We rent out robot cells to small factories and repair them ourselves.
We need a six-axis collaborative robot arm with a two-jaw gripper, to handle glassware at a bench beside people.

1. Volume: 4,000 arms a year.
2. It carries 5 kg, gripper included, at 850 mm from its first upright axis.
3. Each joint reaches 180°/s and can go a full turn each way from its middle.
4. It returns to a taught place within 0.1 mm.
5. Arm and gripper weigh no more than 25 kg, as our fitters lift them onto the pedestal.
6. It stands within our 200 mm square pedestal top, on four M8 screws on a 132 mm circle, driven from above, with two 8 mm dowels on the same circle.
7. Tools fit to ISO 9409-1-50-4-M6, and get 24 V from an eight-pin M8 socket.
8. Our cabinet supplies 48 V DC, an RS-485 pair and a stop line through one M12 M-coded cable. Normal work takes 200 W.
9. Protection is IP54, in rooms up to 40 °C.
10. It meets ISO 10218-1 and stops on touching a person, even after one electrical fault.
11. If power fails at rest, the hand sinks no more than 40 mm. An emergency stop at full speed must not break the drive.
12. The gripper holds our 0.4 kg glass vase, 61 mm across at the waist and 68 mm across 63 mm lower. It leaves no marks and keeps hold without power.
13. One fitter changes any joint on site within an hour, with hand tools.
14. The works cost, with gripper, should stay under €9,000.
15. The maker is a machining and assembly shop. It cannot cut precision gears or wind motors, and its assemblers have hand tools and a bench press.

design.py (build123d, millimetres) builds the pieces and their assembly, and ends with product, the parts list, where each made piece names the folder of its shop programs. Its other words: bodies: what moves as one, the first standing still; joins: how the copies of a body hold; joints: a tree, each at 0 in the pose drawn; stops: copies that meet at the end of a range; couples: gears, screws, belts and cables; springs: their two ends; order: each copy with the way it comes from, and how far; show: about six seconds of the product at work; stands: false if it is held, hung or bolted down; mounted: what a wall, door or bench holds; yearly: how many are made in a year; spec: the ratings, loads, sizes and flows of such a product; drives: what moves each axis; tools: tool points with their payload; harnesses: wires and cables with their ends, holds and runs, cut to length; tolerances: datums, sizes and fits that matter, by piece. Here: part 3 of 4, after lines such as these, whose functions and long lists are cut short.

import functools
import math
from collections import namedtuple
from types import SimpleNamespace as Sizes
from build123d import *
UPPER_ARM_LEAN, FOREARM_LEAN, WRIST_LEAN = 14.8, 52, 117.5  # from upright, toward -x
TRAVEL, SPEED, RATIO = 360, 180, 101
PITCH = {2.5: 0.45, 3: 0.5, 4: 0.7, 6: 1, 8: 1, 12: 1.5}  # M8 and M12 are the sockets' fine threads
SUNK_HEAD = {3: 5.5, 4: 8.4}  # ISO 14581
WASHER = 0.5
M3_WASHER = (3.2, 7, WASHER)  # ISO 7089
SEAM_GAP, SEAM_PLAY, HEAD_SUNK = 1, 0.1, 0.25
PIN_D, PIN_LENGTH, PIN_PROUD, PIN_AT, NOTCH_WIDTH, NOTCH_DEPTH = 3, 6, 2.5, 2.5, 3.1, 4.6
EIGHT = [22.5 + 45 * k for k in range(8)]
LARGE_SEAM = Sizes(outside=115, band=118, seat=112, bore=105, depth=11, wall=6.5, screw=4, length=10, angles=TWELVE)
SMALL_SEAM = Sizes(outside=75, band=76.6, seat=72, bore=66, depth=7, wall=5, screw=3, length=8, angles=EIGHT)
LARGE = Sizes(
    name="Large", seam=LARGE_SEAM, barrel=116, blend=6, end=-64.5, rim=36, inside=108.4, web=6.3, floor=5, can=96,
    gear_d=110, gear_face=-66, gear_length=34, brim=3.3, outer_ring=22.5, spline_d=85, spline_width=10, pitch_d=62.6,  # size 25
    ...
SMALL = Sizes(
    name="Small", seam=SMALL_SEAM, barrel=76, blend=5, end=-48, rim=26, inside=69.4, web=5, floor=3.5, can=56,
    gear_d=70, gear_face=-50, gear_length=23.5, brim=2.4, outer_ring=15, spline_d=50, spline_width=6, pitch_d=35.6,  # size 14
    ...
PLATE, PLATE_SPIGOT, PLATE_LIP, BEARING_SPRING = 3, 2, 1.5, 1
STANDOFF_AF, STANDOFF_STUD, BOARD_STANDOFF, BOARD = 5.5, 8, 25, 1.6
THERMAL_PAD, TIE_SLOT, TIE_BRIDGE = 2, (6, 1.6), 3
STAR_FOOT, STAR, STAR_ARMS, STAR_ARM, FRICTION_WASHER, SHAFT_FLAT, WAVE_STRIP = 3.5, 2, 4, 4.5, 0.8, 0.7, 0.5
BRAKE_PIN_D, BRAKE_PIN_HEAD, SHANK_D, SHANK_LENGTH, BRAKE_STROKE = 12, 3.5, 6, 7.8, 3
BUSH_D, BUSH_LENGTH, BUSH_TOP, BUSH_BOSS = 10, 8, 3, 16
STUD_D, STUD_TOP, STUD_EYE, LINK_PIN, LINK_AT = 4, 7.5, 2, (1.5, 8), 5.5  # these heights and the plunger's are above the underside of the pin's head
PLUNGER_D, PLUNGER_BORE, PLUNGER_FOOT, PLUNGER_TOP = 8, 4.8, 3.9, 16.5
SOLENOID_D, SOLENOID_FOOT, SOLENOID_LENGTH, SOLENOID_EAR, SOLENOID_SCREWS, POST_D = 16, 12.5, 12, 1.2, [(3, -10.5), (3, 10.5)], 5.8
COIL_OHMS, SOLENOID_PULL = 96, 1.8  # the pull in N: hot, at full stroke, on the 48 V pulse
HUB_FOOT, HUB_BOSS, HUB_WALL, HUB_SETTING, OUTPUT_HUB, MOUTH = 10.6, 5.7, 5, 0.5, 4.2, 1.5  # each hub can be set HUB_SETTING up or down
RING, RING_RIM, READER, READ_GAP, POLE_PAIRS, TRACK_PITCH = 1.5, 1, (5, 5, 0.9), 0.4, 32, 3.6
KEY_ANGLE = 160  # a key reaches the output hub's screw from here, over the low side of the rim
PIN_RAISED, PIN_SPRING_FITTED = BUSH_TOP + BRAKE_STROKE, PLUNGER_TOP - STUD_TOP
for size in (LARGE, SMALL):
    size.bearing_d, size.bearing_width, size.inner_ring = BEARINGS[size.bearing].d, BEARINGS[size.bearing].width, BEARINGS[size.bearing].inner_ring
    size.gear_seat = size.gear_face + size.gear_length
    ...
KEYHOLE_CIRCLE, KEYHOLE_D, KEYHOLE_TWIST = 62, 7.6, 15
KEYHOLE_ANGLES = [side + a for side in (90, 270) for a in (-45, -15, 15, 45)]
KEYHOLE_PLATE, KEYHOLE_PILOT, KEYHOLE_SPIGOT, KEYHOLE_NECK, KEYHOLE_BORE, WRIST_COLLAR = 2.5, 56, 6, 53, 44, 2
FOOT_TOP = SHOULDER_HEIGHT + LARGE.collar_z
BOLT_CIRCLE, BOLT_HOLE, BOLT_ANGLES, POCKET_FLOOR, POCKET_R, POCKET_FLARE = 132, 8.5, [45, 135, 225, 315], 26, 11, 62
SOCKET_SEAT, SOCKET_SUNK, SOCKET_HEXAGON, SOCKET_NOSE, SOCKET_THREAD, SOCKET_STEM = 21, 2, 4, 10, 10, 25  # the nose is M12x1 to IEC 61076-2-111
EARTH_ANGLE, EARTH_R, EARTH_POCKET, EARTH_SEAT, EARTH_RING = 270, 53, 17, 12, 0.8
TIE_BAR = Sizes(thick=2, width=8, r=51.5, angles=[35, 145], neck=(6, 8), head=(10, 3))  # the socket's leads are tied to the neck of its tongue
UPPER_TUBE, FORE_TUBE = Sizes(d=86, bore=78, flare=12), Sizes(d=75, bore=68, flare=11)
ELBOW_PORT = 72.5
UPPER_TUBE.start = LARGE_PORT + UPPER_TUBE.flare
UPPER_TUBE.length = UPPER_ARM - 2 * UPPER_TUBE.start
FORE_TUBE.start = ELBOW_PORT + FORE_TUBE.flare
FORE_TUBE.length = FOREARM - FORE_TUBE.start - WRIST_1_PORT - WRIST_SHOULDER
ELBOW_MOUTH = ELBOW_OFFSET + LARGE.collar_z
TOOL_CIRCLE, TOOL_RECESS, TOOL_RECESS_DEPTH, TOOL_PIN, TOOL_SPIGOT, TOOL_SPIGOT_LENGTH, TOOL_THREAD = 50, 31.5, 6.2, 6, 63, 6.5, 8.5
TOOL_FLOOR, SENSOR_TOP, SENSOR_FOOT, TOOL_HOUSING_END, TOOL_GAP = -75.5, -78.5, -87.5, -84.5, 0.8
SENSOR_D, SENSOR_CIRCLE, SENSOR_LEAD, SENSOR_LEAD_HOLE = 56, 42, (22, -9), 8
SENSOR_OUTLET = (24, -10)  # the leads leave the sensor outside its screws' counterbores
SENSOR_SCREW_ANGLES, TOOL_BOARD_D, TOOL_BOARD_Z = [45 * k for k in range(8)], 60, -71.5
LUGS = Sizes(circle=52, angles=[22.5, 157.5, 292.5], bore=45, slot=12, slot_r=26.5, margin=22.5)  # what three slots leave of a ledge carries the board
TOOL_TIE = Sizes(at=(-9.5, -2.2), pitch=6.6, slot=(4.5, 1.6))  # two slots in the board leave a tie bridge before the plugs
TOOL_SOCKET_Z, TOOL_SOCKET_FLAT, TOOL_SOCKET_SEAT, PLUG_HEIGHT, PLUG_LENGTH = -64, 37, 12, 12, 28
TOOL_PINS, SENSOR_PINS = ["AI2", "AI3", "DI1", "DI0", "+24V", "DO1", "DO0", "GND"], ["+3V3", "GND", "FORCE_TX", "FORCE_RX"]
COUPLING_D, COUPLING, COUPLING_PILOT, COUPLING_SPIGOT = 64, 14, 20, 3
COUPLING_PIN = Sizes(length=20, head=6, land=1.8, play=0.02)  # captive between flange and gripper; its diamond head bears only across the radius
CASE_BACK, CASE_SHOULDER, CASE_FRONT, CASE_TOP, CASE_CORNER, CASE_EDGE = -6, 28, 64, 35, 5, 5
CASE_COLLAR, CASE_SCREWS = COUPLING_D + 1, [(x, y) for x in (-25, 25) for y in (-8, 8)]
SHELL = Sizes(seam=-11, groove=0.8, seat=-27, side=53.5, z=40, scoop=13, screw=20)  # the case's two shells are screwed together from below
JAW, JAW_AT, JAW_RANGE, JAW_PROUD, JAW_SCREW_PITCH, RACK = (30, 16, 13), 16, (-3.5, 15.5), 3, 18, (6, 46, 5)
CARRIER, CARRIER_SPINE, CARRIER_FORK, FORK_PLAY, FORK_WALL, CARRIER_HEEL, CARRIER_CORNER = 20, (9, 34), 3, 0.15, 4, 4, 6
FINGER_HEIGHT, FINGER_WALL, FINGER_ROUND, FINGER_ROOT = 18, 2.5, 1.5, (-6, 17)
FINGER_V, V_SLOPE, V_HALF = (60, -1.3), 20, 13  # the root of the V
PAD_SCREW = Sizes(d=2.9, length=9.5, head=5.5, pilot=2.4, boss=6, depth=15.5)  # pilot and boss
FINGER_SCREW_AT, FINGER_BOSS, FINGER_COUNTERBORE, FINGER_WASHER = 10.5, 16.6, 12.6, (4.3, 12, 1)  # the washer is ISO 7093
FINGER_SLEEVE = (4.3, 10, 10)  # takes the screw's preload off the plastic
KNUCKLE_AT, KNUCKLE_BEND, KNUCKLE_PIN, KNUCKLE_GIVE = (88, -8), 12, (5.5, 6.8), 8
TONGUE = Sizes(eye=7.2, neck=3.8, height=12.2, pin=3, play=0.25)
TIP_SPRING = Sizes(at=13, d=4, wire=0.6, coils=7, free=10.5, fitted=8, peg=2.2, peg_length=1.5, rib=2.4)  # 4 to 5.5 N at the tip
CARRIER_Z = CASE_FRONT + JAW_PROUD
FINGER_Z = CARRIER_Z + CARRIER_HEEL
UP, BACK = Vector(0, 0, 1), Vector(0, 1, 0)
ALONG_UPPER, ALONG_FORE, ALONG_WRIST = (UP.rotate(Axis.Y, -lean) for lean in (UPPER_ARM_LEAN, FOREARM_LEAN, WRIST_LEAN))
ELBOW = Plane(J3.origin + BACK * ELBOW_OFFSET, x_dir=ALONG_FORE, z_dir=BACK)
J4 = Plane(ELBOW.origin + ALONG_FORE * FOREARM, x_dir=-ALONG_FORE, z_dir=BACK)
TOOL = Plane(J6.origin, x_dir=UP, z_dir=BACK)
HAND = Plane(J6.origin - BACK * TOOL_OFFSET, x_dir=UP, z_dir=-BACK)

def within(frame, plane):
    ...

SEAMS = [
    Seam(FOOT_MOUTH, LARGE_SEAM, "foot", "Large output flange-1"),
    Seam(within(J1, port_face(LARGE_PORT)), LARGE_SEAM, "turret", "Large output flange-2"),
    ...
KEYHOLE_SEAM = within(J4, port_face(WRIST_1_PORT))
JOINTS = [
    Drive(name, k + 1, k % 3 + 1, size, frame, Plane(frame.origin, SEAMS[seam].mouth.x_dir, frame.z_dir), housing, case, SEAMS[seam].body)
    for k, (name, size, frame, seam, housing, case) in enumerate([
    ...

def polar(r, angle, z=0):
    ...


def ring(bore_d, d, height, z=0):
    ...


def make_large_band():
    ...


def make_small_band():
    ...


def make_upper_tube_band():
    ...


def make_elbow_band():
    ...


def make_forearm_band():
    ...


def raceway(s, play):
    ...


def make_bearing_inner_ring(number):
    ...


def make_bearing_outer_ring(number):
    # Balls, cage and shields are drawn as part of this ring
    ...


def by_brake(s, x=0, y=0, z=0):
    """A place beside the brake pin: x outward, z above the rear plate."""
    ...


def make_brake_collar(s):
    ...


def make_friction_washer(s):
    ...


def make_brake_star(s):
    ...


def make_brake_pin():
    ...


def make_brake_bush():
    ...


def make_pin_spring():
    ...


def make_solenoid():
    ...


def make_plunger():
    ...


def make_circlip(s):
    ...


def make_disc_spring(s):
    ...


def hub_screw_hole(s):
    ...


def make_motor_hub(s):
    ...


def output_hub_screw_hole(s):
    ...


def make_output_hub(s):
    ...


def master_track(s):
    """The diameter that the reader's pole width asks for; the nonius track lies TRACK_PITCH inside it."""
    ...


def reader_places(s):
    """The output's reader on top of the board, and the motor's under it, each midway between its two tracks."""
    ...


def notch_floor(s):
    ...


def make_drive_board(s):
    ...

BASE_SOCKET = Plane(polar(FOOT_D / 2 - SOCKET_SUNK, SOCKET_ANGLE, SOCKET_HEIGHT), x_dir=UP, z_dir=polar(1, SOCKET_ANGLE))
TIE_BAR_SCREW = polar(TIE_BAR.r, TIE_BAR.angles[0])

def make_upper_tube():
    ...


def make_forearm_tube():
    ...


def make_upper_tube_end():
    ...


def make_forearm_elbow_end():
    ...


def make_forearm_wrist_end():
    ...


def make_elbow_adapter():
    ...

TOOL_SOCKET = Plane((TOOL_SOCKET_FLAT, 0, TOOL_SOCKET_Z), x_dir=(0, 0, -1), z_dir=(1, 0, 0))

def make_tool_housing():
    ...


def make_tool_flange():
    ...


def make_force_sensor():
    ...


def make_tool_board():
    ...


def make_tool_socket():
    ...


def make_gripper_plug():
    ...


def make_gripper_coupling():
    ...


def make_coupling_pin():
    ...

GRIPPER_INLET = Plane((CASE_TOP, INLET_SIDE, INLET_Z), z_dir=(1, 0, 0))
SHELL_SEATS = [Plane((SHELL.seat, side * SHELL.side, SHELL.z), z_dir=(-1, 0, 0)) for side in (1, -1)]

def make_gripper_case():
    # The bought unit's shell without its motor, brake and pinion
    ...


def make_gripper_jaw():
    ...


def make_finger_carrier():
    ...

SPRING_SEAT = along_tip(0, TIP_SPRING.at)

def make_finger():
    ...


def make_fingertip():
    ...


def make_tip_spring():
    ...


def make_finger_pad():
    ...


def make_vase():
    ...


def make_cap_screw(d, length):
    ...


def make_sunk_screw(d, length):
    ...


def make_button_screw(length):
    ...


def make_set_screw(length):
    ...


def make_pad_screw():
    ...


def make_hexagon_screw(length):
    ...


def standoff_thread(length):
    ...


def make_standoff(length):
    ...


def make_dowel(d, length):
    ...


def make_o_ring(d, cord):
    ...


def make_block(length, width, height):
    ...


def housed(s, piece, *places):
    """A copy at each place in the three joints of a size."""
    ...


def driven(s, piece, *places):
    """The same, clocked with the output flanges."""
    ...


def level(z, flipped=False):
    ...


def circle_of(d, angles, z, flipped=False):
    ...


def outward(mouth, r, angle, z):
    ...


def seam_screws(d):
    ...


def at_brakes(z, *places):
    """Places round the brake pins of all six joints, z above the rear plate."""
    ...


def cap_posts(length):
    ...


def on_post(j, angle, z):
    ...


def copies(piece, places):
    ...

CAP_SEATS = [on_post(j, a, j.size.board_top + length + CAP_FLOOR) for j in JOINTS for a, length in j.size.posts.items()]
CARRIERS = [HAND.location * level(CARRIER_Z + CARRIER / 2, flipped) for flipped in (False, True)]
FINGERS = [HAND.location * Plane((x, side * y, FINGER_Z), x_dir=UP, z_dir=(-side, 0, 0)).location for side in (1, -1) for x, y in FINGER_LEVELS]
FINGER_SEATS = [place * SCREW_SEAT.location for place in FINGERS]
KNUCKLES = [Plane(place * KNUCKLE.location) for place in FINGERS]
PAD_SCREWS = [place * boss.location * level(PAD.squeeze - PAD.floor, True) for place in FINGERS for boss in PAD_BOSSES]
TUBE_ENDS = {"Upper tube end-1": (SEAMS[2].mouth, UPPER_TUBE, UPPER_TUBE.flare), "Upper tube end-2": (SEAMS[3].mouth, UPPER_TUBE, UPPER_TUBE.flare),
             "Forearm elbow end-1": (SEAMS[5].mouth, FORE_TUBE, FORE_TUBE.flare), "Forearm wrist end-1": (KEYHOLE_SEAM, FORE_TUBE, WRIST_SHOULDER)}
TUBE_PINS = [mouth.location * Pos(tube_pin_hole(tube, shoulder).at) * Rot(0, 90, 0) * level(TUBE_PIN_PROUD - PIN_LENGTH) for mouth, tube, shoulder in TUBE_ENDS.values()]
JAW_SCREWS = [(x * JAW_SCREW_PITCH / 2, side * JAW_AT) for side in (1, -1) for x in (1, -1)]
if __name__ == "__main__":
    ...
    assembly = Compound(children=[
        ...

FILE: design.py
        *housed(SMALL, make_brake_collar(SMALL)),  # Small brake collar
        *housed(SMALL, make_friction_washer(SMALL), level(SMALL.star_z, True), level(SMALL.star_z + STAR)),  # Small friction washer
        *housed(SMALL, make_brake_star(SMALL), level(SMALL.star_z) * Rot(0, 0, SMALL.brake_angle + 180 / STAR_ARMS)),  # Small brake star
        *housed(SMALL, make_disc_spring(SMALL), *map(level, SMALL.disc_levels)),  # Small brake disc spring
        *housed(SMALL, make_circlip(SMALL), level(SMALL.circlip_z)),  # Small circlip
        *housed(SMALL, make_motor_hub(SMALL)),  # Small motor encoder hub
        *housed(SMALL, make_bearing_outer_ring(SMALL.tube_bearing), level(SMALL.tube_bearing_z)),  # Small tube bearing outer ring
        *driven(SMALL, make_bearing_inner_ring(SMALL.tube_bearing), level(SMALL.tube_bearing_z)),  # Small tube bearing inner ring
        *housed(SMALL, ring(*SMALL.encoder_ring, RING), level(SMALL.motor_ring_z)),  # Small motor encoder ring
        *housed(SMALL, make_output_hub(SMALL), Rot(0, 0, KEY_ANGLE)),  # Small output encoder hub
        *driven(SMALL, ring(*SMALL.encoder_ring, RING), level(SMALL.output_ring_z, True)),  # Small output encoder ring
        *housed(SMALL, make_block(*READER), *reader_places(SMALL)),  # Small encoder reader
        *housed(SMALL, make_block(*SMALL.heat_wall, THERMAL_PAD), *circle_of(2 * SMALL.heat_r, [SMALL.heat_angle], SMALL.board_z)),  # Small thermal pad
        *housed(SMALL, make_drive_board(SMALL), level(SMALL.board_z)),  # Small drive board
        *copies(make_cap_screw(2.5, 5), [seat for j in JOINTS for seat in j.frame * circle_of(j.size.retainer.circle, j.size.retainer.angles, j.size.deck)]),  # Retainer screw
        *copies(make_brake_bush(), at_brakes(BUSH_TOP)),  # Brake bush
        *copies(make_brake_pin(), at_brakes(PIN_RAISED)),  # Brake pin
        *copies(make_pin_spring(), at_brakes(PIN_RAISED + STUD_TOP)),  # Pin spring
        *copies(make_solenoid(), at_brakes(SOLENOID_FOOT)),  # Brake solenoid
        *copies(make_plunger(), at_brakes(PIN_RAISED)),  # Brake plunger
        *copies(make_dowel(*LINK_PIN), at_brakes(PIN_RAISED + LINK_AT, Rot(0, 90, 0) * level(-LINK_PIN[1] / 2))),  # Link pin
        *copies(make_cap_screw(2.5, 6), at_brakes(SOLENOID_FOOT + SOLENOID_EAR, *(Pos(x, y) for x, y in SOLENOID_SCREWS))),  # Solenoid screw

        *copies(make_set_screw(HUB_WALL), [outward(j.frame, j.size.flat_r + HUB_WALL, 0, hub_screw_hole(j.size).at.Z) for j in JOINTS]),  # Hub screw
        *copies(make_set_screw(10), [outward(j.frame, j.size.tube / 2 + 10, KEY_ANGLE, output_hub_screw_hole(j.size).at.Z) for j in JOINTS]),  # Output hub screw
        *copies(make_standoff(BOARD_STANDOFF), [on_post(j, a, j.size.deck) for j in JOINTS for a in j.size.posts]),  # Board standoff
        *copies(make_standoff(25), [on_post(j, a, j.size.board_top) for j, a in cap_posts(25)]),  # Cap standoff 25
        *copies(make_standoff(15), [on_post(j, a, j.size.board_top) for j, a in cap_posts(15)]),  # Cap standoff 15
        *copies(make_standoff(10), [on_post(j, a, j.size.board_top) for j, a in cap_posts(10)]),  # Cap standoff 10
        *copies(ring(*M3_WASHER), CAP_SEATS),  # Cap sealing washer
        *copies(make_button_screw(8), [seat * level(WASHER) for seat in CAP_SEATS]),  # Cap screw
        *copies(make_upper_tube_end(), [m.mouth.location for m in SEAMS[2:4]]),  # Upper tube end
        SEAMS[2].mouth.location * level(UPPER_TUBE.flare) * make_upper_tube(),  # Upper tube-1
        ELBOW.location * make_elbow_adapter(),  # Elbow adapter-1
        SEAMS[5].mouth.location * make_forearm_elbow_end(),  # Forearm elbow end-1
        SEAMS[5].mouth.location * level(FORE_TUBE.flare) * make_forearm_tube(),  # Forearm tube-1
        KEYHOLE_SEAM.location * make_forearm_wrist_end(),  # Forearm wrist end-1
        *copies(make_dowel(PIN_D, PIN_LENGTH), TUBE_PINS),  # Tube pin
        *copies(ring(*M3_WASHER), KEYHOLE_SEAM * circle_of(KEYHOLE_CIRCLE, KEYHOLE_ANGLES, KEYHOLE_PLATE)),  # Keyhole washer
        *copies(make_hexagon_screw(10), KEYHOLE_SEAM * circle_of(KEYHOLE_CIRCLE, KEYHOLE_ANGLES, KEYHOLE_PLATE + WASHER)),  # Keyhole screw
        outward(KEYHOLE_SEAM, SMALL_SEAM.outside / 2 - HEAD_SUNK, 0, -KEYHOLE_SPIGOT / 2) * make_set_screw(12),  # Alignment screw-1
        *copies(make_sunk_screw(4, LARGE_SEAM.length), seam_screws(4)),  # Seam screw M4
        *copies(make_sunk_screw(3, SMALL_SEAM.length), seam_screws(3)),  # Seam screw M3
        *copies(make_dowel(PIN_D, PIN_LENGTH), [outward(m.mouth, m.size.bore / 2 + PIN_PROUD - PIN_LENGTH, 0, -PIN_AT) for m in SEAMS]),  # Seam pin
        *copies(make_large_band(), [SEAMS[k].mouth.location for k in (0, 1, 4)]),  # Large band
        *copies(make_upper_tube_band(), [m.mouth.location for m in SEAMS[2:4]]),  # Upper tube band
        SEAMS[5].mouth.location * make_elbow_band(),  # Elbow band-1
        KEYHOLE_SEAM.location * level(SMALL_SEAM.depth) * make_forearm_band(),  # Forearm band-1
        *copies(make_small_band(), [m.mouth.location for m in SEAMS[6:]]),  # Small band
        TOOL.location * make_tool_housing(),  # Tool housing-1
        TOOL.location * make_force_sensor(),  # Force sensor-1
        TOOL.location * make_tool_flange(),  # Tool flange-1
        TOOL.location * level(TOOL_HOUSING_END - TOOL_GAP / 2) * make_o_ring(SENSOR_D, 1),  # Tool O-ring-1
        *copies(make_cap_screw(3, 8), TOOL * circle_of(SENSOR_CIRCLE, EIGHT, SENSOR_FOOT + 3)),  # Tool flange screw
        *copies(make_cap_screw(3, 8), TOOL * circle_of(SENSOR_CIRCLE, SENSOR_SCREW_ANGLES, TOOL_FLOOR)),  # Sensor screw
        TOOL.location * level(TOOL_BOARD_Z) * make_tool_board(),  # Tool board-1
        *copies(make_button_screw(6), TOOL * circle_of(LUGS.circle, LUGS.angles, TOOL_BOARD_Z + BOARD)),  # Tool board screw
        TOOL.location * TOOL_SOCKET.location * make_tool_socket(),  # Tool socket-1
        TOOL.location * TOOL_SOCKET.location * make_gripper_plug(),  # Gripper plug-1
        HAND.location * make_gripper_coupling(),  # Gripper coupling-1
        HAND.location * Pos(TOOL_CIRCLE / 2, 0, -COUPLING_PIN.head) * make_coupling_pin(),  # Coupling pin-1
        *copies(make_cap_screw(6, 12), HAND * circle_of(TOOL_CIRCLE, BOLT_ANGLES, 5)),  # Coupling screw
        HAND.location * make_gripper_case(),  # Gripper case-1
        *copies(make_cap_screw(4, 40), [HAND.location * Pos(x, y, COUPLING + 32) for x, y in CASE_SCREWS]),  # Gripper screw
        *copies(make_cap_screw(3, SHELL.screw), [HAND.location * seat.location for seat in SHELL_SEATS]),  # Shell screw
        *copies(make_gripper_jaw(), [HAND.location * Rot(0, 0, a) * Pos(0, JAW_AT) for a in (0, 180)]),  # Gripper jaw
        *copies(make_finger_carrier(), CARRIERS),  # Finger carrier
        *copies(make_cap_screw(4, 25), [HAND.location * Pos(x, y, CARRIER_Z + CARRIER) for x, y in JAW_SCREWS]),  # Carrier screw
        *copies(make_finger(), FINGERS),  # Finger
        *copies(ring(*FINGER_SLEEVE, -FINGER_SLEEVE[2]), FINGER_SEATS),  # Finger sleeve
        *copies(ring(*FINGER_WASHER), FINGER_SEATS),  # Finger washer
        *copies(make_cap_screw(4, 20), [seat * level(FINGER_WASHER[2]) for seat in FINGER_SEATS]),  # Finger screw
        *copies(make_finger_pad(), FINGERS),  # Finger pad
        *copies(make_pad_screw(), PAD_SCREWS),  # Pad screw
        *copies(make_fingertip(), [knuckle.location for knuckle in KNUCKLES]),  # Fingertip
        *copies(make_dowel(TONGUE.pin, FINGER_HEIGHT), [knuckle.location * Pos(*KNUCKLE_PIN, -FINGER_HEIGHT / 2) for knuckle in KNUCKLES]),  # Knuckle pin
        *copies(make_tip_spring(), [knuckle.location * SPRING_SEAT.location for knuckle in KNUCKLES]),  # Tip spring
        HAND.location * Pos(0, 0, FINGER_Z + FINGER_V[0]) * Rot(0, 90, 0) * make_vase(),  # Vase-1
    ])


# ---- The product

def part(j, name, count=1):
    """The copies of a piece of its size in joint j."""
    return [f"{j.size.name} {name}-{(j.n - 1) * count + k + 1}" for k in range(count)]


def one(j, name):
    return part(j, name)[0]


def common(j, name, count=1):
    """The copies in joint j of a piece that both sizes share."""
    return [f"{name}-{(j.index - 1) * count + k + 1}" for k in range(count)]


def per_post(j, name):
    before = sum(len(other.size.posts) for other in JOINTS[:j.index - 1])
    return [f"{name}-{before + k + 1}" for k in range(len(j.size.posts))]


def cap_standoffs(j):
    return [f"Cap standoff {length}-{k + 1}" for length in sorted(set(j.size.posts.values()), reverse=True) for k, (owner, _) in enumerate(cap_posts(length)) if owner is j]


def numbered(name, count):
    return [f"{name}-{k + 1}" for k in range(count)]


def seam_parts(k):
    """Screws, pin and band of a seam."""
    size = SEAMS[k].size
    before = sum(len(m.size.angles) for m in SEAMS[:k] if m.size.screw == size.screw)
    band = ["Large band-1", "Large band-2", *numbered("Upper tube band", 2), "Large band-3", "Elbow band-1", *numbered("Small band", 3)][k]
    return [f"Seam screw M{size.screw}-{before + i + 1}" for i in range(len(size.angles))], f"Seam pin-{k + 1}", band


def at(frame, *point):
    return frame.from_local_coords(Vector(*point))


def way(frame, *direction):
    return at(frame, *direction) - frame.origin


def thread(d, start, end, male=False):
    return {"male": male, "d": d, "pitch": PITCH[d], "from": start, "to": end}


def made(name, material, finish, **more):
    return {name: {"folder": name.lower().replace(" ", "_"), "material": material, "finish": finish, **more}}


def bought(name, what, material=None, finish=None, **more):
    looks = {"material": material, "finish": finish or material}
    return {name: {"bought": what, **{key: value for key, value in looks.items() if value}, **more}}


def standoff(name, length):
    threads = [thread(3, (0, 0, 0), (0, 0, -STANDOFF_STUD), True), thread(3, (0, 0, length), (0, 0, length - standoff_thread(length)))]
    return bought(name, f"hexagon standoff M3x{length}, male-female", "steel", "zinc steel", threads=threads)


GREY, BLUE, BRIGHT, RUBBER = "#7d7b7c paint", "#9dbfe3 plastic", "aluminium", "black rubber"
WROUGHT, DIE_CAST = "aluminium 6061-T6", "aluminium A380"
# Gear size and the grams of its five parts; motor torques (rated, peak) and grams; joint torques after the gear, as it and the controller limit them;
# the motor's rated current; the free height and fitted force of the bearings' wave spring
LARGE.rating = Sizes(gear=25, gear_grams=(150, 490, 330, 190, 200), motor=(1.7, 5.4), motor_grams=(420, 315), rated=134, peak=150, amps=10, wave=(2, 40))
SMALL.rating = Sizes(gear=14, gear_grams=(45, 165, 105, 42, 45), motor=(0.33, 1), motor_grams=(110, 30), rated=14, peak=28, amps=2.2, wave=(1.4, 50))


def joint_pieces(s):
    n, r = s.name, s.rating
    scale = "axial magnetic nonius ring {}x{}x{}, {} pole pairs, master track {:.2f}, nonius track {:.2f}".format(
        *s.encoder_ring, RING, POLE_PAIRS, master_track(s), master_track(s) - 2 * TRACK_PITCH)
    gear = f"strain wave reducer, hat type, size {r.gear}, ratio {RATIO - 1} ({RATIO}:1 at the circular spline), with crossed roller bearing"
    motor = f"frameless servo motor {s.stator_d} x {s.stack}, 48 V, {r.motor[0]} Nm rated, {r.motor[1]} Nm peak"
    taps = [thread(s.gear_screw, polar(s.flange_circle / 2, a, s.gear_face), polar(s.flange_circle / 2, a, s.gear_face + s.spline_width)) for a in s.flange_angles]
    return {
        **made(f"{n} cap", "PC-ABS", BLUE),
        **made(f"{n} cap gasket", "foam", RUBBER),
        **made(f"{n} band", "rubber NBR", RUBBER),
        **made(f"{n} slide ring", "PTFE", "grey plastic"),
        **made(f"{n} output flange", WROUGHT, BRIGHT),
        **made(f"{n} cable tube", "stainless steel 304", "steel"),
        **made(f"{n} motor shaft", "alloy steel 42CrMo4", "steel"),
        **made(f"{n} rear plate", DIE_CAST, BRIGHT),
        **made(f"{n} bearing retainer", "steel DC01", "zinc steel"),
        **made(f"{n} brake collar", "sintered steel", "steel"),
        **made(f"{n} brake star", "steel C45", "blackened steel"),
        **made(f"{n} motor encoder hub", WROUGHT, BRIGHT),
        **made(f"{n} output encoder hub", WROUGHT, BRIGHT),
        **made(f"{n} drive board", "FR4", "green plastic"),
        **bought(f"{n} flexspline", gear, "steel", grams=r.gear_grams[0]),
        **bought(f"{n} roller outer ring", gear, "steel", grams=r.gear_grams[1]),
        **bought(f"{n} roller inner ring", gear, "steel", grams=r.gear_grams[2]),
        **bought(f"{n} circular spline", gear, "steel", grams=r.gear_grams[3], threads=taps),
        **bought(f"{n} wave generator", gear, "steel", grams=r.gear_grams[4]),
        **bought(f"{n} stator", motor, "steel", "copper", grams=r.motor_grams[0]),
        **bought(f"{n} rotor", motor, "steel", grams=r.motor_grams[1]),
        **bought(f"{n} gear screw", f"ISO4762 M{s.gear_screw}x{s.gear_screw_length}"),
        **bought(f"{n} flange screw", f"ISO4762 M{s.gear_screw}x{s.flange_screw_length}"),
        **bought(f"{n} brim O-ring", "ORING {}x{}".format(*s.brim_ring)),
        **bought(f"{n} spline O-ring", "ORING {}x{}".format(*s.spline_ring)),
        **bought(f"{n} output seal", f"lip seal G {s.shaft_tip}x{s.end_seal_d}x{s.seal_width}", "rubber NBR", RUBBER),
        **bought(f"{n} motor seal", f"lip seal G {s.shaft_end}x{s.seal_d}x{s.seal_width}", "rubber NBR", RUBBER),
        **bought(f"{n} bearing inner ring", f"BEARING {s.bearing}"),
        **bought(f"{n} bearing outer ring", f"BEARING {s.bearing}"),
        **bought(f"{n} tube bearing inner ring", f"BEARING {s.tube_bearing}"),
        **bought(f"{n} tube bearing outer ring", f"BEARING {s.tube_bearing}"),
        **bought(f"{n} bearing wave spring", f"wave spring washer for a {s.bearing_d} bore, free height {r.wave[0]}, {r.wave[1]} N at {BEARING_SPRING}", "spring steel", "steel", flexible=True),
        **bought(f"{n} brake disc spring", "disc spring {}x{}x{}, free height {}, {} N".format(*s.disc, s.disc_free, s.disc_newtons), "spring steel", "steel", flexible=True),
        **bought(f"{n} friction washer", f"sinter-faced friction washer {s.shaft}x{s.washer_d}x{FRICTION_WASHER} with two flats in its bore, friction 0.35", "steel", "bronze"),
        **bought(f"{n} circlip", f"circlip DIN 471 {s.shaft}x{s.circlip}", "spring steel", "blackened steel", flexible=True),
        **bought(f"{n} motor encoder ring", scale, "steel", "blackened steel"),
        **bought(f"{n} output encoder ring", scale, "steel", "blackened steel"),
        **bought(f"{n} encoder reader", f"off-axis magnetic encoder chip {s.reader} for {s.pole} mm poles, DFN16", "plastic", "black plastic", grams=0.1),
        **bought(f"{n} thermal pad", f"thermal gap pad {THERMAL_PAD} mm, 5 W/mK", "silicone", "grey rubber"),
        **bought(f"Seam screw M{s.seam.screw}", f"countersunk screw ISO 14581 M{s.seam.screw}x{s.seam.length}", "steel", "zinc steel",
                 threads=[thread(s.seam.screw, (0, 0, (s.seam.screw - SUNK_HEAD[s.seam.screw]) / 2), (0, 0, -s.seam.length), True)]),
    }


GRIPPER = "parallel servo gripper with rack drive and power-off holding brake, RS-485, 24 V 1.2 A peak, 140 N"
SOLENOID = f"tubular pull solenoid actuator {SOLENOID_D} x {SOLENOID_LENGTH}, 12 V 1.5 W ({COIL_OHMS} ohm), {SOLENOID_PULL} N at {BRAKE_STROKE} mm stroke on a 48 V pulse, 2.1 N seated on 12 V"
PIECES = {
    **made("Foot", WROUGHT, BRIGHT),
    **made("Foot cover", "aluminium 5052-H32", BRIGHT),
    **made("Foot gasket", "rubber NBR", RUBBER),
    **made("Large housing", DIE_CAST, GREY),
    **made("Wrist 1 housing", DIE_CAST, GREY),
    **made("Wrist 2 housing", DIE_CAST, GREY),
    **made("Wrist 3 housing", DIE_CAST, GREY),
    **made("Elbow adapter", "aluminium A356", GREY),
    **made("Elbow band", "rubber NBR", RUBBER),
    **made("Upper tube band", "rubber NBR", RUBBER),
    **made("Forearm band", "rubber NBR", RUBBER),
    **made("Upper tube", WROUGHT, BRIGHT),
    **made("Upper tube end", WROUGHT, BRIGHT),
    **made("Forearm tube", WROUGHT, BRIGHT),
    **made("Forearm elbow end", WROUGHT, BRIGHT),
    **made("Forearm wrist end", WROUGHT, BRIGHT),
    **made("Brake pin", "case-hardening steel 16MnCr5", "steel"),
    **made("Pin spring", "spring steel", "steel"),
    **made("Tool housing", WROUGHT, BRIGHT),
    **made("Tool flange", WROUGHT, BRIGHT),
    **made("Tool board", "FR4", "green plastic"),
    **made("Gripper coupling", WROUGHT, "#2c3442 paint"),
    **made("Finger carrier", WROUGHT, "black paint"),
    **made("Finger", "PA6-GF30", "white plastic"),
    **made("Finger pad", "rubber NBR", "white rubber"),
    **made("Tie bar", "aluminium 5052-H32", BRIGHT),
    **joint_pieces(LARGE),
    **joint_pieces(SMALL),
    **made("Fingertip", "PA6-GF30", "white plastic"),
    **made("Tip spring", "spring steel", "steel"),
    **bought("Brake solenoid", SOLENOID, "steel", "zinc steel", grams=13),
    **bought("Brake plunger", SOLENOID, "steel", grams=3),
    **bought("Link pin", "ISO2338 {}x{}".format(*LINK_PIN)),
    **bought("Brake bush", f"hardened and ground guide bush {SHANK_D}x{BUSH_D}x{BUSH_LENGTH}, 60 HRC", "steel"),
    **bought("Retainer screw", "ISO4762 M2.5x5"),
    **bought("Solenoid screw", "ISO4762 M2.5x6"),
    **bought("Hub screw", f"ISO4026 M3x{HUB_WALL}"),
    **bought("Output hub screw", "ISO4026 M3x10"),
    **standoff("Board standoff", BOARD_STANDOFF),
    **standoff("Cap standoff 25", 25),
    **standoff("Cap standoff 15", 15),
    **standoff("Cap standoff 10", 10),
    **bought("Cap sealing washer", "NYLON M3"),
    **bought("Cap screw", "ISO7380 M3x8"),
    **bought("Cover screw", "ISO7380 M3x8"),
    **bought("Tie bar screw", "ISO7380 M3x8"),
    **bought("Earth screw", "ISO4762 M4x8"),
    **bought("Earth washer", "serrated lock washer DIN 6798 A4.3", "spring steel", "zinc steel"),  # drawn flat, without its teeth
    **bought("Base socket", "M12 power panel plug, M-coded, 5 + PE, 630 V 8 A, IP67, with its seal and leads", "brass", "black plastic", grams=25,  # its outer thread takes the cable's nut
             threads=[thread(12, (0, 0, 0), (0, 0, -SOCKET_THREAD), True), {**thread(12, (0, 0, SOCKET_HEXAGON), (0, 0, SOCKET_HEXAGON + SOCKET_NOSE), True), "pitch": 1}]),
    **bought("Tube pin", f"ISO2338 {PIN_D}x{PIN_LENGTH}"),
    **bought("Seam pin", f"ISO2338 {PIN_D}x{PIN_LENGTH}"),
    **bought("Keyhole screw", "ISO4017 M3x10"),
    **bought("Keyhole washer", "ISO7089 M3"),
    **bought("Alignment screw", "ISO4026 M3x12"),
    **bought("Force sensor", "six-axis force and torque sensor 56 x 9, 3.3 V, serial output", "aluminium", grams=60,
             threads=[thread(3, polar(SENSOR_CIRCLE / 2, a, SENSOR_TOP), polar(SENSOR_CIRCLE / 2, a, SENSOR_TOP - 6)) for a in SENSOR_SCREW_ANGLES]),
    **bought("Tool O-ring", f"ORING {SENSOR_D}x1"),
    **bought("Tool flange screw", "ISO4762 M3x8"),
    **bought("Sensor screw", "ISO4762 M3x8"),
    **bought("Tool board screw", "ISO7380 M3x6"),
    **bought("Tool socket", "M8 panel socket, 8 pins, 30 V 1.5 A, IP67, with its seal and leads", "brass", "steel", grams=6,
             threads=[thread(8, (0, 0, 0), (0, 0, -5), True), thread(8, (0, 0, 2), (0, 0, 8), True)]),
    **bought("Gripper plug", "M8 angled plug, 8 pins", "plastic", "#4fae78 plastic", grams=8, threads=[thread(8, (0, 0, 2.5), (0, 0, 8))]),
    **bought("Coupling pin", f"diamond locating pin {TOOL_PIN}x{COUPLING_PIN.length}, hardened and ground", "steel"),
    **bought("Coupling screw", "ISO4762 M6x12"),
    **bought("Gripper case", GRIPPER, "aluminium", "#2c3442 paint", grams=850, threads=[thread(3, seat.origin, seat.offset(-SHELL.screw - 1).origin) for seat in SHELL_SEATS]),
    **bought("Shell screw", f"ISO4762 M3x{SHELL.screw}"),
    **bought("Gripper jaw", GRIPPER, "steel", "blackened steel", grams=50,
             threads=[thread(4, (side * JAW_SCREW_PITCH / 2, 0, CARRIER_Z), (side * JAW_SCREW_PITCH / 2, 0, CARRIER_Z - 10)) for side in (1, -1)]),
    **bought("Gripper screw", "ISO4762 M4x40"),
    **bought("Carrier screw", "ISO4762 M4x25"),
    **bought("Finger washer", "large washer ISO 7093 M4", "steel", "zinc steel"),
    **bought("Finger screw", "ISO4762 M4x20", finish="blackened steel"),
    **bought("Finger sleeve", "spacer sleeve {}x{}x{}".format(*FINGER_SLEEVE), "steel", "zinc steel"),
    **bought("Pad screw", f"TAPPING {PAD_SCREW.d}x{PAD_SCREW.length}", finish="blackened steel"),
    **bought("Knuckle pin", f"coiled spring pin ISO 8750 {TONGUE.pin}x{FINGER_HEIGHT}", "stainless steel 304", "steel"),
    **bought("Vase", "glass vase 92 x 213", "glass", "clear", grams=400, prop=True),
}

LINKS = ["foot", "turret", "upper arm", "forearm", "wrist link 1", "wrist link 2", "tool"]
BODIES = {link: [] for link in LINKS}
BODIES["upper arm"] += ["Upper tube-1", *numbered("Upper tube end", 2), *numbered("Tube pin", 2)]
BODIES["forearm"] += ["Elbow adapter-1", "Forearm elbow end-1", "Forearm tube-1", "Forearm wrist end-1", *numbered("Keyhole screw", 8), *numbered("Keyhole washer", 8),
                      "Alignment screw-1", "Forearm band-1", "Tube pin-3", "Tube pin-4"]
BODIES["tool"] += ["Tool housing-1", "Force sensor-1", "Tool flange-1", "Tool O-ring-1", *numbered("Tool flange screw", 8), *numbered("Sensor screw", 8),
                   "Tool board-1", *numbered("Tool board screw", 3), "Tool socket-1", "Gripper plug-1", "Gripper coupling-1",
                   "Coupling pin-1", *numbered("Coupling screw", 4), "Gripper case-1", *numbered("Shell screw", 2), *numbered("Gripper screw", 4), "Vase-1"]
for k in (1, 2):
    BODIES[f"jaw {k}"] = [f"Gripper jaw-{k}", f"Finger carrier-{k}",
                          *(f"{name}-{2 * k - i}" for name in ("Carrier screw", "Finger", "Finger pad", "Finger sleeve", "Finger washer", "Finger screw", "Tip spring") for i in (1, 0)),
                          *numbered("Pad screw", 4 * k)[-4:]]
# "glue" is epoxy on tubes, motors and encoder rings, retaining compound on the other round seats, and the thermal pads' own adhesive.
# The screws of joints, seams and tool go in with threadlocker, which is not listed as a join
JOINS = [["Upper tube end-1", "Upper tube-1", "glue"], ["Upper tube end-2", "Upper tube-1", "glue"], ["Forearm elbow end-1", "Forearm tube-1", "glue"],
         ["Forearm wrist end-1", "Forearm tube-1", "glue"], ["Coupling pin-1", "Gripper coupling-1", "press"],
         *([pin, end, "press"] for pin, end in zip(numbered("Tube pin", 4), TUBE_ENDS)), *([f"Knuckle pin-{k + 1}", f"Fingertip-{k + 1}", "press"] for k in range(4))]
for k, seam in enumerate(SEAMS):
    screws, pin, band = seam_parts(k)
    BODIES[seam.body] += [*screws, pin, band]
    JOINS.append([pin, seam.spigot, "press"])

# The controller's angles in this pose; at zero the arm lies level toward -x. Each axis has two turns and no stop;
# with the elbow folded right back the wrist meets the base, which the user's program has to avoid.
POSE = [0, UPPER_ARM_LEAN - 90, FOREARM_LEAN - UPPER_ARM_LEAN, WRIST_LEAN - FOREARM_LEAN - 90, 0, 90 - WRIST_LEAN]
AXES = [UP, -BACK, -BACK, -BACK, ALONG_WRIST, -BACK]
MOVES, COUPLES, DRIVES, STOPS, SPRINGS = [], [], [], [], []
for j, angle, axis, parent, child in zip(JOINTS, POSE, AXES, LINKS, LINKS[1:]):
    s, rotor, brake, clutch = j.size, f"{j.name} rotor", f"{j.name} brake", f"{j.name} slip clutch"
    pin, bush, link, plunger, spring, solenoid = (common(j, name)[0] for name in ("Brake pin", "Brake bush", "Link pin", "Brake plunger", "Pin spring", "Brake solenoid"))
    inner, outer, shaft, board = part(j, "bearing inner ring", 2), part(j, "bearing outer ring", 2), one(j, "motor shaft"), one(j, "drive board")
    BODIES[j.case] += [j.housing, *(one(j, name) for name in ("cap", "cap gasket", "flexspline", "roller outer ring", "brim O-ring", "motor seal", "stator",
                                                              "bearing wave spring", "rear plate", "bearing retainer", "thermal pad", "drive board")),
                       *part(j, "gear screw", len(s.gear_angles)), *outer, *common(j, "Retainer screw", 3),
                       bush, spring, solenoid, *common(j, "Solenoid screw", 2), *part(j, "encoder reader", 2),
                       *per_post(j, "Board standoff"), *cap_standoffs(j), *per_post(j, "Cap sealing washer"), *per_post(j, "Cap screw")]
    BODIES[j.driven] += [*(one(j, name) for name in ("roller inner ring", "circular spline", "spline O-ring", "output flange", "slide ring", "cable tube", "output seal",
                                                     "tube bearing inner ring", "output encoder hub", "output encoder ring")),
                         *part(j, "flange screw", len(s.flange_angles)), *common(j, "Output hub screw")]
    BODIES[rotor] = [shaft, *(one(j, name) for name in ("wave generator", "rotor", "brake collar", "circlip", "motor encoder hub", "motor encoder ring", "tube bearing outer ring")),
                     *inner, *part(j, "friction washer", 2), *part(j, "brake disc spring", s.discs), *common(j, "Hub screw")]
    BODIES[brake], BODIES[clutch] = [pin, plunger, link], [one(j, "brake star")]
    JOINS += [[one(j, "stator"), j.housing, "glue"], [one(j, "motor seal"), j.housing, "press"], [bush, one(j, "rear plate"), "press"], [link, plunger, "press"],
              [one(j, "rotor"), shaft, "glue"], [one(j, "wave generator"), shaft, "press"], [inner[0], shaft, "press"], [inner[1], shaft, "press"],
              [one(j, "tube bearing outer ring"), one(j, "motor encoder hub"), "glue"],
              [one(j, "cable tube"), one(j, "output flange"), "glue"], [one(j, "output seal"), one(j, "output flange"), "press"],
              [one(j, "output encoder ring"), one(j, "output encoder hub"), "glue"],
              [one(j, "motor encoder ring"), one(j, "motor encoder hub"), "glue"], [one(j, "thermal pad"), one(j, "rear plate"), "glue"],
              *([reader, board, "solder"] for reader in part(j, "encoder reader", 2))]
    spring_top = at(j.frame, by_brake(s, z=PIN_RAISED + PLUNGER_TOP))
    MOVES += [{"name": j.name, "type": "hinge", "on": parent, "moves": child, "at": at(j.frame, 0, 0, raceway(s, 0)[2][1]), "axis": axis, "range": [-TRAVEL - angle, TRAVEL - angle]},
              {"name": rotor, "type": "hinge", "on": j.case, "moves": rotor, "at": at(j.frame, 0, 0, s.front_bearing + s.bearing_width / 2), "axis": axis},
              {"name": clutch, "type": "hinge", "on": rotor, "moves": clutch, "at": at(j.frame, 0, 0, s.star_z + STAR / 2), "axis": axis,
               "holds_by": [part(j, "friction washer", 2)[1], one(j, "brake star")]},
              {"name": brake, "type": "slide", "on": j.case, "moves": brake, "at": spring_top, "axis": -j.frame.z_dir, "range": [0, BRAKE_STROKE]}]
    ratio, spline = (RATIO, "circular spline") if j.case == parent else (-RATIO, "flexspline")
    COUPLES.append({"follows": rotor, "drive": j.name, "ratio": ratio, "between": [one(j, "wave generator"), one(j, spline)], "unit": True})
    DRIVES += [{"joint": j.name, "by": [one(j, "stator"), one(j, "rotor")], "rated": s.rating.rated, "peak": s.rating.peak, "speed": SPEED, "brake": True},
               {"joint": brake, "by": [solenoid, plunger], "rated": SOLENOID_PULL, "peak": SOLENOID_PULL, "speed": 100}]
    STOPS += [{"joint": brake, "at": 0, "between": [plunger, solenoid]}, {"joint": brake, "at": BRAKE_STROKE, "between": [pin, bush]}]
    SPRINGS.append({"copy": spring, "from": [j.case, spring_top], "to": [brake, spring_top - j.frame.z_dir * PIN_SPRING_FITTED]})
for k, side in ((1, 1), (2, -1)):
    MOVES.append({"name": f"jaw {k}", "type": "slide", "on": "tool", "moves": f"jaw {k}", "at": at(HAND, 0, side * JAW_AT, CASE_FRONT), "axis": HAND.y_dir * side, "range": JAW_RANGE})
    STOPS += [{"joint": f"jaw {k}", "at": end, "between": [f"Gripper jaw-{k}", "Gripper case-1"]} for end in JAW_RANGE]
# Each fingertip is sprung inward, and gives way on the work until its outer wall meets the finger
OPEN_JAWS = {name: HAND.y_dir * side * JAW_RANGE[1] for k, side in ((1, 1), (2, -1)) for name in BODIES[f"jaw {k}"]}
for k, knuckle in enumerate(KNUCKLES, 1):
    jaw, tip = f"jaw {(k + 1) // 2}", f"fingertip {k}"
    BODIES[tip] = [f"Fingertip-{k}", f"Knuckle pin-{k}"]
    OPEN_JAWS |= dict.fromkeys(BODIES[tip], OPEN_JAWS[f"Finger-{k}"])
    MOVES.append({"name": f"knuckle {k}", "type": "hinge", "on": jaw, "moves": tip, "at": at(knuckle, *KNUCKLE_PIN), "axis": knuckle.z_dir, "range": [0, KNUCKLE_GIVE]})
    STOPS += [{"joint": f"knuckle {k}", "at": end, "between": [f"Fingertip-{k}", f"Finger-{k}"]} for end in (0, KNUCKLE_GIVE)]
    SPRINGS.append({"copy": f"Tip spring-{k}", "from": [jaw, at(knuckle, 0, TIP_SPRING.at)], "to": [tip, at(knuckle, TIP_SPRING.fitted, TIP_SPRING.at)]})
# The two racks mesh with the gripper's pinion, which is not drawn
COUPLES.append({"follows": "jaw 2", "drive": "jaw 1", "ratio": 1, "between": ["Gripper jaw-2", "Gripper jaw-1"], "unit": True})
DRIVES.append({"joint": "jaw 1", "by": ["Gripper case-1", "Gripper jaw-1"], "rated": 100, "peak": 140, "speed": 100, "brake": True})


def put(names, direction=None, travel=200, **more):
    step = {"put": [names] if isinstance(names, str) else names, **more}
    return step if direction is None else {**step, "from": direction, "travel": travel}


def group(name, *steps):
    return {"group": name, "steps": list(steps)}


def pin_step(k):
    return put(seam_parts(k)[1], SEAMS[k].mouth.x_dir, 20)


def seam_steps(k):
    (screws, _, band), seam = seam_parts(k), SEAMS[k]
    return [*(put(name, way(seam.mouth, polar(1, a)), 15) for name, a in zip(screws, seam.size.angles)), put(band, in_place="opened")]


def joint_steps(j, *more):
    """A whole drive is built and run in on the bench. The rear bearing, clamped in its plate, is pressed on the shaft by its inner ring;
    the wave generator is pressed on with the shaft's bare rear end on the anvil."""
    s, top, under = j.size, j.frame.z_dir, -j.frame.z_dir
    front, rear = zip(part(j, "bearing inner ring", 2), part(j, "bearing outer ring", 2))
    washers = part(j, "friction washer", 2)
    seam = next(k for k, m in enumerate(SEAMS) if m.spigot == one(j, "output flange"))
    return [
        group(f"{j.name} rear plate", put(one(j, "rear plate")), put(common(j, "Brake bush"), top), put(list(rear), top), put(one(j, "bearing retainer"), top),
              put(common(j, "Retainer screw", 3), top)),
        group(f"{j.name} shaft", put(one(j, "motor shaft")), put(one(j, "rotor"), top), put(list(front), under), put(f"@{j.name} rear plate", top)),
        group(f"{j.name} output", put(one(j, "output flange")), pin_step(seam), put(one(j, "output seal"), top), put(one(j, "cable tube"), top), put(one(j, "slide ring"), top)),
        group(f"{j.name} solenoid", put(common(j, "Brake solenoid") + common(j, "Brake plunger")), put(common(j, "Pin spring"), under, 30), put(common(j, "Brake pin"), under, 30),
              put(common(j, "Link pin"), way(j.frame, polar(1, s.brake_angle)), 20)),
        group(f"{j.name} motor encoder", put(one(j, "motor encoder hub")), put([one(j, "tube bearing inner ring"), one(j, "tube bearing outer ring")], top),
              put(one(j, "motor encoder ring"), top)),
        group(f"{j.name} output encoder", put(one(j, "output encoder hub")), put(one(j, "output encoder ring"), under)),
        group(f"{j.name} board", put(one(j, "drive board")), *(put(reader, side, 20) for reader, side in zip(part(j, "encoder reader", 2), (top, under)))),
        group(j.name, put(j.housing), put(one(j, "motor seal"), top), put(one(j, "stator"), top), put(one(j, "bearing wave spring"), top),
              put(f"@{j.name} shaft", top), put(per_post(j, "Board standoff"), top),
              put(one(j, "brim O-ring"), under),
              put([one(j, name) for name in ("flexspline", "roller outer ring", "roller inner ring", "circular spline", "wave generator")], under),
              put(part(j, "gear screw", len(s.gear_angles)), under), put(one(j, "spline O-ring"), under), put(f"@{j.name} output", under),
              put(part(j, "flange screw", len(s.flange_angles)), under),
              *(put(name, top) for name in (one(j, "brake collar"), washers[0], one(j, "brake star"), washers[1], *part(j, "brake disc spring", s.discs), one(j, "circlip"))),
              put(f"@{j.name} solenoid", top), put(common(j, "Solenoid screw", 2), top),
              put(f"@{j.name} motor encoder", top), put(one(j, "thermal pad"), top), put(f"@{j.name} board", top), put(cap_standoffs(j), top),
              put(common(j, "Hub screw"), j.frame.x_dir, 80), put(f"@{j.name} output encoder", top), put(common(j, "Output hub screw"), way(j.frame, polar(1, KEY_ANGLE)), 60), *more),
    ]


def cap_steps(j):
    return [put(one(j, "cap gasket"), j.frame.z_dir, 70), put(one(j, "cap"), j.frame.z_dir, 70), *(put(per_post(j, name), j.frame.z_dir, 30) for name in ("Cap sealing washer", "Cap screw"))]


AHEAD = HAND.z_dir
ORDER = [
    *joint_steps(JOINTS[0]), *joint_steps(JOINTS[1]), *joint_steps(JOINTS[2]),

    *joint_steps(JOINTS[3], put(numbered("Keyhole washer", 8), J4.x_dir, 20), put(numbered("Keyhole screw", 8), J4.x_dir, 20)),
    *joint_steps(JOINTS[4]), *joint_steps(JOINTS[5]),
    *(group(f"tube end {k}", put(end), put(f"Tube pin-{k}", mouth.x_dir, 30)) for k, (end, (mouth, *_)) in enumerate(TUBE_ENDS.items(), 1)),
    group("upper tube", put("Upper tube-1"), put("@tube end 1", -ALONG_UPPER, 60), put("@tube end 2", ALONG_UPPER, 60), pin_step(2), pin_step(3)),
    group("forearm tube", put("Forearm tube-1"), put("@tube end 3", -ALONG_FORE, 60), put("@tube end 4", ALONG_FORE, 60), pin_step(5)),
    *(group(f"finger {k}", put(f"Finger-{k}"), put(f"Finger pad-{k}", -Plane(seat).z_dir, 15), put(numbered("Pad screw", 2 * k)[-2:], -Plane(seat).z_dir, 20),
            put(f"Tip spring-{k}", knuckle.x_dir, 15), put(f"Fingertip-{k}", knuckle.x_dir, 20), put(f"Knuckle pin-{k}", knuckle.z_dir, 25))
      for k, (seat, knuckle) in enumerate(zip(FINGER_SEATS, KNUCKLES), 1)),
    group("sensor", put("Tool flange-1"), put("Force sensor-1", -AHEAD, 30), put(numbered("Tool flange screw", 8), -AHEAD, 30), put("Tool O-ring-1", -AHEAD, 30)),
    group("tool end", put("Tool housing-1"), put("@sensor", AHEAD, 30), put(numbered("Sensor screw", 8), -AHEAD, 50),
          put("Tool board-1", -AHEAD, 50), put(numbered("Tool board screw", 3), -AHEAD, 50), put("Tool socket-1", UP, 30)),
    group("coupling", put("Gripper coupling-1"), put("Coupling pin-1", -AHEAD, 20)),
    group("gripper", put(["Gripper case-1", *numbered("Gripper jaw", 2)]), put(numbered("Shell screw", 2), -UP, 30)),
    put("Foot-1"), put("Base socket-1", BASE_SOCKET.z_dir, 40), put("Earth washer-1", -UP, 30), put("Earth screw-1", -UP, 30),
    put("Tie bar-1", -UP, 30), put(numbered("Tie bar screw", 2), -UP, 30),
    put("@base", UP, 40), *seam_steps(0),
    put("@shoulder", -BACK, 40), *seam_steps(1),
    put("@upper tube", ALONG_UPPER, 40), *seam_steps(2),
    put("@elbow", ALONG_UPPER, 40), *seam_steps(3),
    put("Elbow adapter-1", BACK, 40), *seam_steps(4),
    put("@forearm tube", ALONG_FORE, 40), *seam_steps(5),
    put("@wrist 1", ALONG_FORE, 40, turn={"at": J4.origin, "axis": KEYHOLE_SEAM.z_dir, "angle": KEYHOLE_TWIST}),
    put("Alignment screw-1", KEYHOLE_SEAM.x_dir, 40), put("Forearm band-1", in_place="opened"),
    put("@wrist 2", -BACK, 40), *seam_steps(6),
    put("@wrist 3", ALONG_WRIST, 40), *seam_steps(7),
    put("@tool end", AHEAD, 40), *seam_steps(8),
    *(step for j in JOINTS for step in cap_steps(j)),
    put("Foot gasket-1", -UP, 30), put("Foot cover-1", -UP, 30), put(numbered("Cover screw", 4), -UP, 30),
    put("@coupling", AHEAD, 30), put(numbered("Coupling screw", 4), AHEAD, 40),
    put("@gripper", AHEAD, 30), put(numbered("Gripper screw", 4), AHEAD, 90),
    put(numbered("Finger carrier", 2), AHEAD, 30), put(numbered("Carrier screw", 4), AHEAD, 30),
    *(put(f"{name}{k}", Plane(seat).z_dir, 25) for k, seat in enumerate(FINGER_SEATS, 1) for name in ("@finger ", "Finger sleeve-", "Finger washer-", "Finger screw-")),
    put("Gripper plug-1", UP, 30),
    put("Vase-1", AHEAD, 130, aside=OPEN_JAWS),
]

# ---- Wiring
# From the control box come 48 V (4.2 A, 12 A for moments, behind a slow 6.3 A breaker), the RS-485 pair, and the stop line: 48 V, 0.25 A, behind 1 A;
# the brakes are released one after another, each with 0.5 A more for 0.1 s.
# The stop button slows the arm, then two contactors open 48 V and stop line. The box's dump resistor stays on the arm's side of them, and cuts in at 51 V.
# The stop line alone feeds brake solenoids and gate drivers: without it all pins drop and all torque ends, whatever the motors give back.
# In each joint the monitor (U6) can also open it, and the controller (U1) can block gates and solenoid; both do so over 56 V, where a suppressor diode clamps the rail.
# 48 V (J1, J2) and the bus and stop line (J3, J4) run as one harness from board to board, which takes the joint's twist in its tube.
# It is tied on both sides of the joint, with the joint in the middle of its travel, and has no sleeve, so that each wire twists by itself.
# A turn each way is 1900 deg/m in the base, 2700 in the tubes of shoulder and elbow and 3300 in a wrist's; AWG18, AWG22 and AWG26 bear 2000, 3000 and 3950.
# So each pole of the 48 V is one AWG18 in base and upper arm and two AWG22 in the shoulder, on JST VH, and two AWG26 on JST PH from the slow 3 A fuse at the elbow's J7 on.
# Each board takes its own share through a fuse.
# A drive board makes 12 V for its gate drivers, 5 V 0.5 A for its two encoder readers and 3.3 V for its two processors.
# Its three half bridges feed the motor leads (J5: 11.2 A at a large joint's peak, 2.3 A at a small one's), and one transistor the brake leads (J6).
# The tool board makes 24 V 1.5 A for the tool socket (J2), where the gripper's cable plugs in, and 3.3 V for the force sensor (J3), and ends the bus.
# The gripper's own brake keeps its grip without power.
# Tails are the free lengths from a tie to the 48 V plug and to the bus plug.
# The motor leads are bent by hand along their way (x, y and height above the board), clear of the cap.
LARGE.wiring = Sizes(bundle=3.4, tie=18, crown=22, tube_tails=(27, 31), port_tails=(42, 28), motor="AWG18", motor_length=105,
                     motor_way=[(-40, -18, 12), (-27, -29, 15), (-10, -38, 20), (-2, -28, 24.5)])
SMALL.wiring = Sizes(bundle=2.8, tie=9, crown=16.5, tube_tails=(21, 20), port_tails=(30, 25), motor="AWG22", motor_length=60,
                     motor_way=[(-24.5, -17, 10), (-21.5, -14.5, 14)])
TIE_SLANT, BRAKE_LEADS, WRIST_AMPS = 0.65, 27, 2.4  # the bundle crosses what it is tied to at a slant
FOOT_TAIL, TOOL_TAIL = 27, 10
BUS_PINS = ["BUS_A", "BUS_B", "STOP"]
BASE_PINS = ["+48V", "GND", *BUS_PINS, "FE"]  # M12, M-coded, IEC 61076-2-111: contacts 1 to 5, then the leading earth contact
MOTOR_PINS = ["MOTOR_U", "V", "MOTOR_W"]  # U and W come through the monitor's shunts


def board_end(board, ref, **more):
    return {"board": board, "ref": ref, **more}


def leads(on, frame, place, out, **more):
    return {"on": on, "by": "lead", "at": at(frame, place), "out": way(frame, out), **more}


def tied_off(s):
    """From what a harness is tied to, to its middle."""
    return 0.8 + s.wiring.bundle / 2


def tube_side(j, ref="J1", **when):
    """A board's plugs at the cable tube, their tie on the first standoff, and the way from there down into the joint.
    The 48 V's housing is wider than the tube: its contacts are clicked in after threading."""
    s, post, board = j.size, min(j.size.posts), one(j, "drive board")
    standoff = f"Cap standoff {s.posts[post]}-{cap_posts(s.posts[post]).index((j, post)) + 1}"
    tie = polar(s.post_r, post, s.board_top + s.wiring.tie) - polar(STANDOFF_AF / 2 + tied_off(s), post + 20)
    crown, along = s.board_top + s.wiring.crown, polar(1, post - 70, TIE_SLANT)
    points = [tie - along * s.wiring.bundle, (0.3 * tie.X, 0.9 * tie.Y, (crown + tie.Z) / 2), (0, 0.4 * tie.Y, crown), (0, -1, s.tube_top), (0, 0, s.deck)]
    return Sizes(plugs={"48 V": board_end(board, ref, fitted_in_place=True, **when), "bus": board_end(board, "J3", **when)},
                 points=[at(j.frame, p) for p in points], tails=s.wiring.tube_tails,
                 tie={"tie": standoff, "at": at(j.frame, tie), "along": way(j.frame, along), **when})


def port_side(j):
    """The same at the port: the tie is in the board's notch, and the way leads past the motor."""
    s, board = j.size, one(j, "drive board")
    x = notch_floor(s) + tied_off(s)
    return Sizes(plugs={"48 V": board_end(board, "J2"), "bus": board_end(board, "J4")}, points=[at(j.frame, x + 2, 0, 12), at(j.frame, x + 12, 0, 0)], tails=s.wiring.port_tails,
                 tie={"tie": board, "at": at(j.frame, x, BOARD / 2 / TIE_SLANT, s.board_top), "along": way(j.frame, 0, -TIE_SLANT, 1)})


def foot_side():
    """The socket's leads, tied on the tie bar's tongue."""
    neck = TIE_BAR_SCREW.Y - (TIE_BAR.width + TIE_BAR.neck[1]) / 2
    return Sizes(plugs={"socket": leads("Base socket-1", BASE_SOCKET, (0, 0, -SOCKET_STEM), -UP, row=UP)}, points=[(0, 2, 32), (0, 0, FOOT_TOP)],
                 tails=[FOOT_TAIL], tie={"tie": "Tie bar-1", "at": (0, neck, EARTH_SEAT + 0.3 + LARGE.wiring.bundle / 2), "along": BACK})


def tool_side():
    """The tool board's plugs, and the tie on the bridge before them."""
    return Sizes(plugs={"48 V": board_end("Tool board-1", "J1"), "bus": board_end("Tool board-1", "J4")},
                 points=[at(TOOL, 0, 0, SMALL.tube_foot), at(TOOL, 0, 0, SMALL.tube_foot / 2)], tails=[TOOL_TAIL] * 2,
                 tie={"tie": "Tool board-1", "at": at(TOOL, *TOOL_TIE.at, TOOL_BOARD_Z + BOARD + 0.3 + SMALL.wiring.bundle / 2), "along": TOOL.x_dir})


def conductors(size, amps):
    """Plug and pin, net, wire and current; fine strands in PTFE bear the twist, and slide on each other."""
    each = 1 if size == "AWG18" else 2
    power = [(("48 V", first + k), net, size, colour, amps / each) for first, net, colour in ((1, "+48V", "red"), (3, "GND", "black")) for k in range(each)]
    bus = zip([("bus", k) for k in (1, 2, 3)], BUS_PINS, ["AWG26"] * 3, ("white", "blue", "orange"), (0.06, 0.06, 0.25))
    return [(pin, net, f"{gauge} {colour} PTFE flex", current) for pin, net, gauge, colour, current in (*power, *bus)]


def pins(first, second, count):
    return [(f"{first}.{k + 1}", f"{second}.{k + 1}") for k in range(count)]


def base_contact(net):
    return f"socket.{BASE_PINS.index(net) + 1}"


def contact(side, net, plug, pin):
    return f"{plug}.{pin}" if plug in side.plugs else base_contact(net)


def link_harness(name, after, near, far, wires, length, between=(), **lay):
    """The bus is twisted in its tails, and the whole bundle along the arm's two tubes. Where it only passes a joint, it lies loose, and the fitter gives the pair two turns."""
    ends, runs = {}, [{"via": ["near tie", length, *near.points, *between, *far.points[::-1], "far tie"], **lay}]
    for where, side in (("near", near), ("far", far)):
        for (plug, end), tail in zip(side.plugs.items(), side.tails):
            ends[f"{where} {plug}"] = end
            runs.append({"via": [f"{where} {plug}", tail, f"{where} tie"], **({"cover": "twisted"} if plug == "bus" else {})})
    return {"name": name, "after": after, "ends": ends, "holds": {"near tie": near.tie, "far tie": far.tie},
            "runs": runs, "wires": [[net, f"near {contact(near, net, *pin)}", f"far {contact(far, net, *pin)}", wire, amps] for pin, net, wire, amps in wires]}


def lead_harness(name, after, unit, plug, length, points, nets, colours, size, amps, **lay):
    return {"name": name, "after": after, "ends": {"unit": unit, "plug": plug}, "runs": [{"via": ["unit", length, *points, "plug"], **lay}],
            "wires": [[net, *ends, f"{size} {colour} PTFE flex", current] for net, ends, colour, current in zip(nets, pins("unit", "plug", len(nets)), colours.split(), amps)]}


BASE, SHOULDER, ELBOW_JOINT, WRIST_1, WRIST_2, WRIST_3 = JOINTS
HARNESSES = [
    link_harness("Foot", "@base", foot_side(), tube_side(BASE), conductors("AWG18", 4.2), 272),
    link_harness("Shoulder", "@shoulder", port_side(BASE), tube_side(SHOULDER), conductors("AWG22", 4), 225),
    link_harness("Upper arm", "@elbow", port_side(SHOULDER), port_side(ELBOW_JOINT), conductors("AWG18", 3), 397, cover="twisted"),
    link_harness("Forearm", cap_standoffs(WRIST_1)[0], tube_side(ELBOW_JOINT, "J7", after="Forearm band-1"), port_side(WRIST_1), conductors("AWG26", WRIST_AMPS), 640,
                 [at(ELBOW, x, 0, z) for x, z in ((0, -ELBOW_MOUTH), (15, -15), (ELBOW_PORT, 0))], cover="twisted"),
    link_harness("Wrist link 1", cap_standoffs(WRIST_2)[0], tube_side(WRIST_1, after="Small band-1"), port_side(WRIST_2), conductors("AWG26", 1.9), 201),
    link_harness("Wrist link 2", cap_standoffs(WRIST_3)[0], tube_side(WRIST_2, after="Small band-2"), port_side(WRIST_3), conductors("AWG26", 1.4), 172),
    link_harness("Tool", "Tool socket-1", tool_side(), tube_side(WRIST_3, after="Small band-3"), conductors("AWG26", 0.9)[:-1], 149),
]
FOOT_HARNESS, FOREARM_HARNESS = HARNESSES[0], HARNESSES[3]
FOOT_HARNESS["ends"]["earth"] = {"on": "Earth screw-1", "by": "ring M4", "at": polar(EARTH_R, EARTH_ANGLE, EARTH_SEAT - WASHER), "out": polar(-1, EARTH_ANGLE), "row": -UP}
FOOT_HARNESS["runs"].append(["near socket", 100, "earth"])
FOOT_HARNESS["wires"].append(["FE", f"near {base_contact('FE')}", "earth.1", "AWG18 green-yellow PTFE flex"])
for wire in FOREARM_HARNESS["wires"][:2]:
    wire[0] = "+48V_WRIST>+48V"
HARNESSES += [
    lead_harness("Tool socket leads", "Tool socket-1", leads("Tool socket-1", within(TOOL, TOOL_SOCKET), (0, 0, -5), -UP), board_end("Tool board-1", "J2", fitted_in_place=True), 21, [],
                 TOOL_PINS, "white brown green yellow grey pink blue red", "AWG26", [0.06, 0.06, 0.01, 0.01, 1.5, 0.6, 0.6, 1.5]),
    lead_harness("Force sensor leads", "Tool board-1", leads("Force sensor-1", TOOL, (*SENSOR_OUTLET, SENSOR_TOP), UP), board_end("Tool board-1", "J3"), 29,
                 [at(TOOL, *SENSOR_LEAD, TOOL_BOARD_Z)], SENSOR_PINS, "red black white green", "AWG28", [0.05] * 4),
    {"name": "Gripper cable", "after": "Gripper plug-1",
     "ends": {"plug": {"on": "Tool socket-1", "drawn": "Gripper plug-1", "by": "M8 8", "at": at(within(TOOL, TOOL_SOCKET), PLUG_LENGTH, 0, PLUG_HEIGHT), "out": AHEAD},
              "gripper": leads("Gripper case-1", HAND, GRIPPER_INLET.origin, GRIPPER_INLET.z_dir)},
     "runs": [["plug", 82, "gripper"]],
     "cables": [{"kind": "4x0.14 twisted pair cable", "d": 3.3, "from": "plug", "to": "gripper",
                 "cores": [[TOOL_PINS[pin - 1], str(pin), str(k + 1), colour, amps]
                           for k, (pin, colour, amps) in enumerate(((5, "grey", 1.2), (8, "red", 1.2), (1, "white", 0.06), (2, "brown", 0.06)))]}]},
]
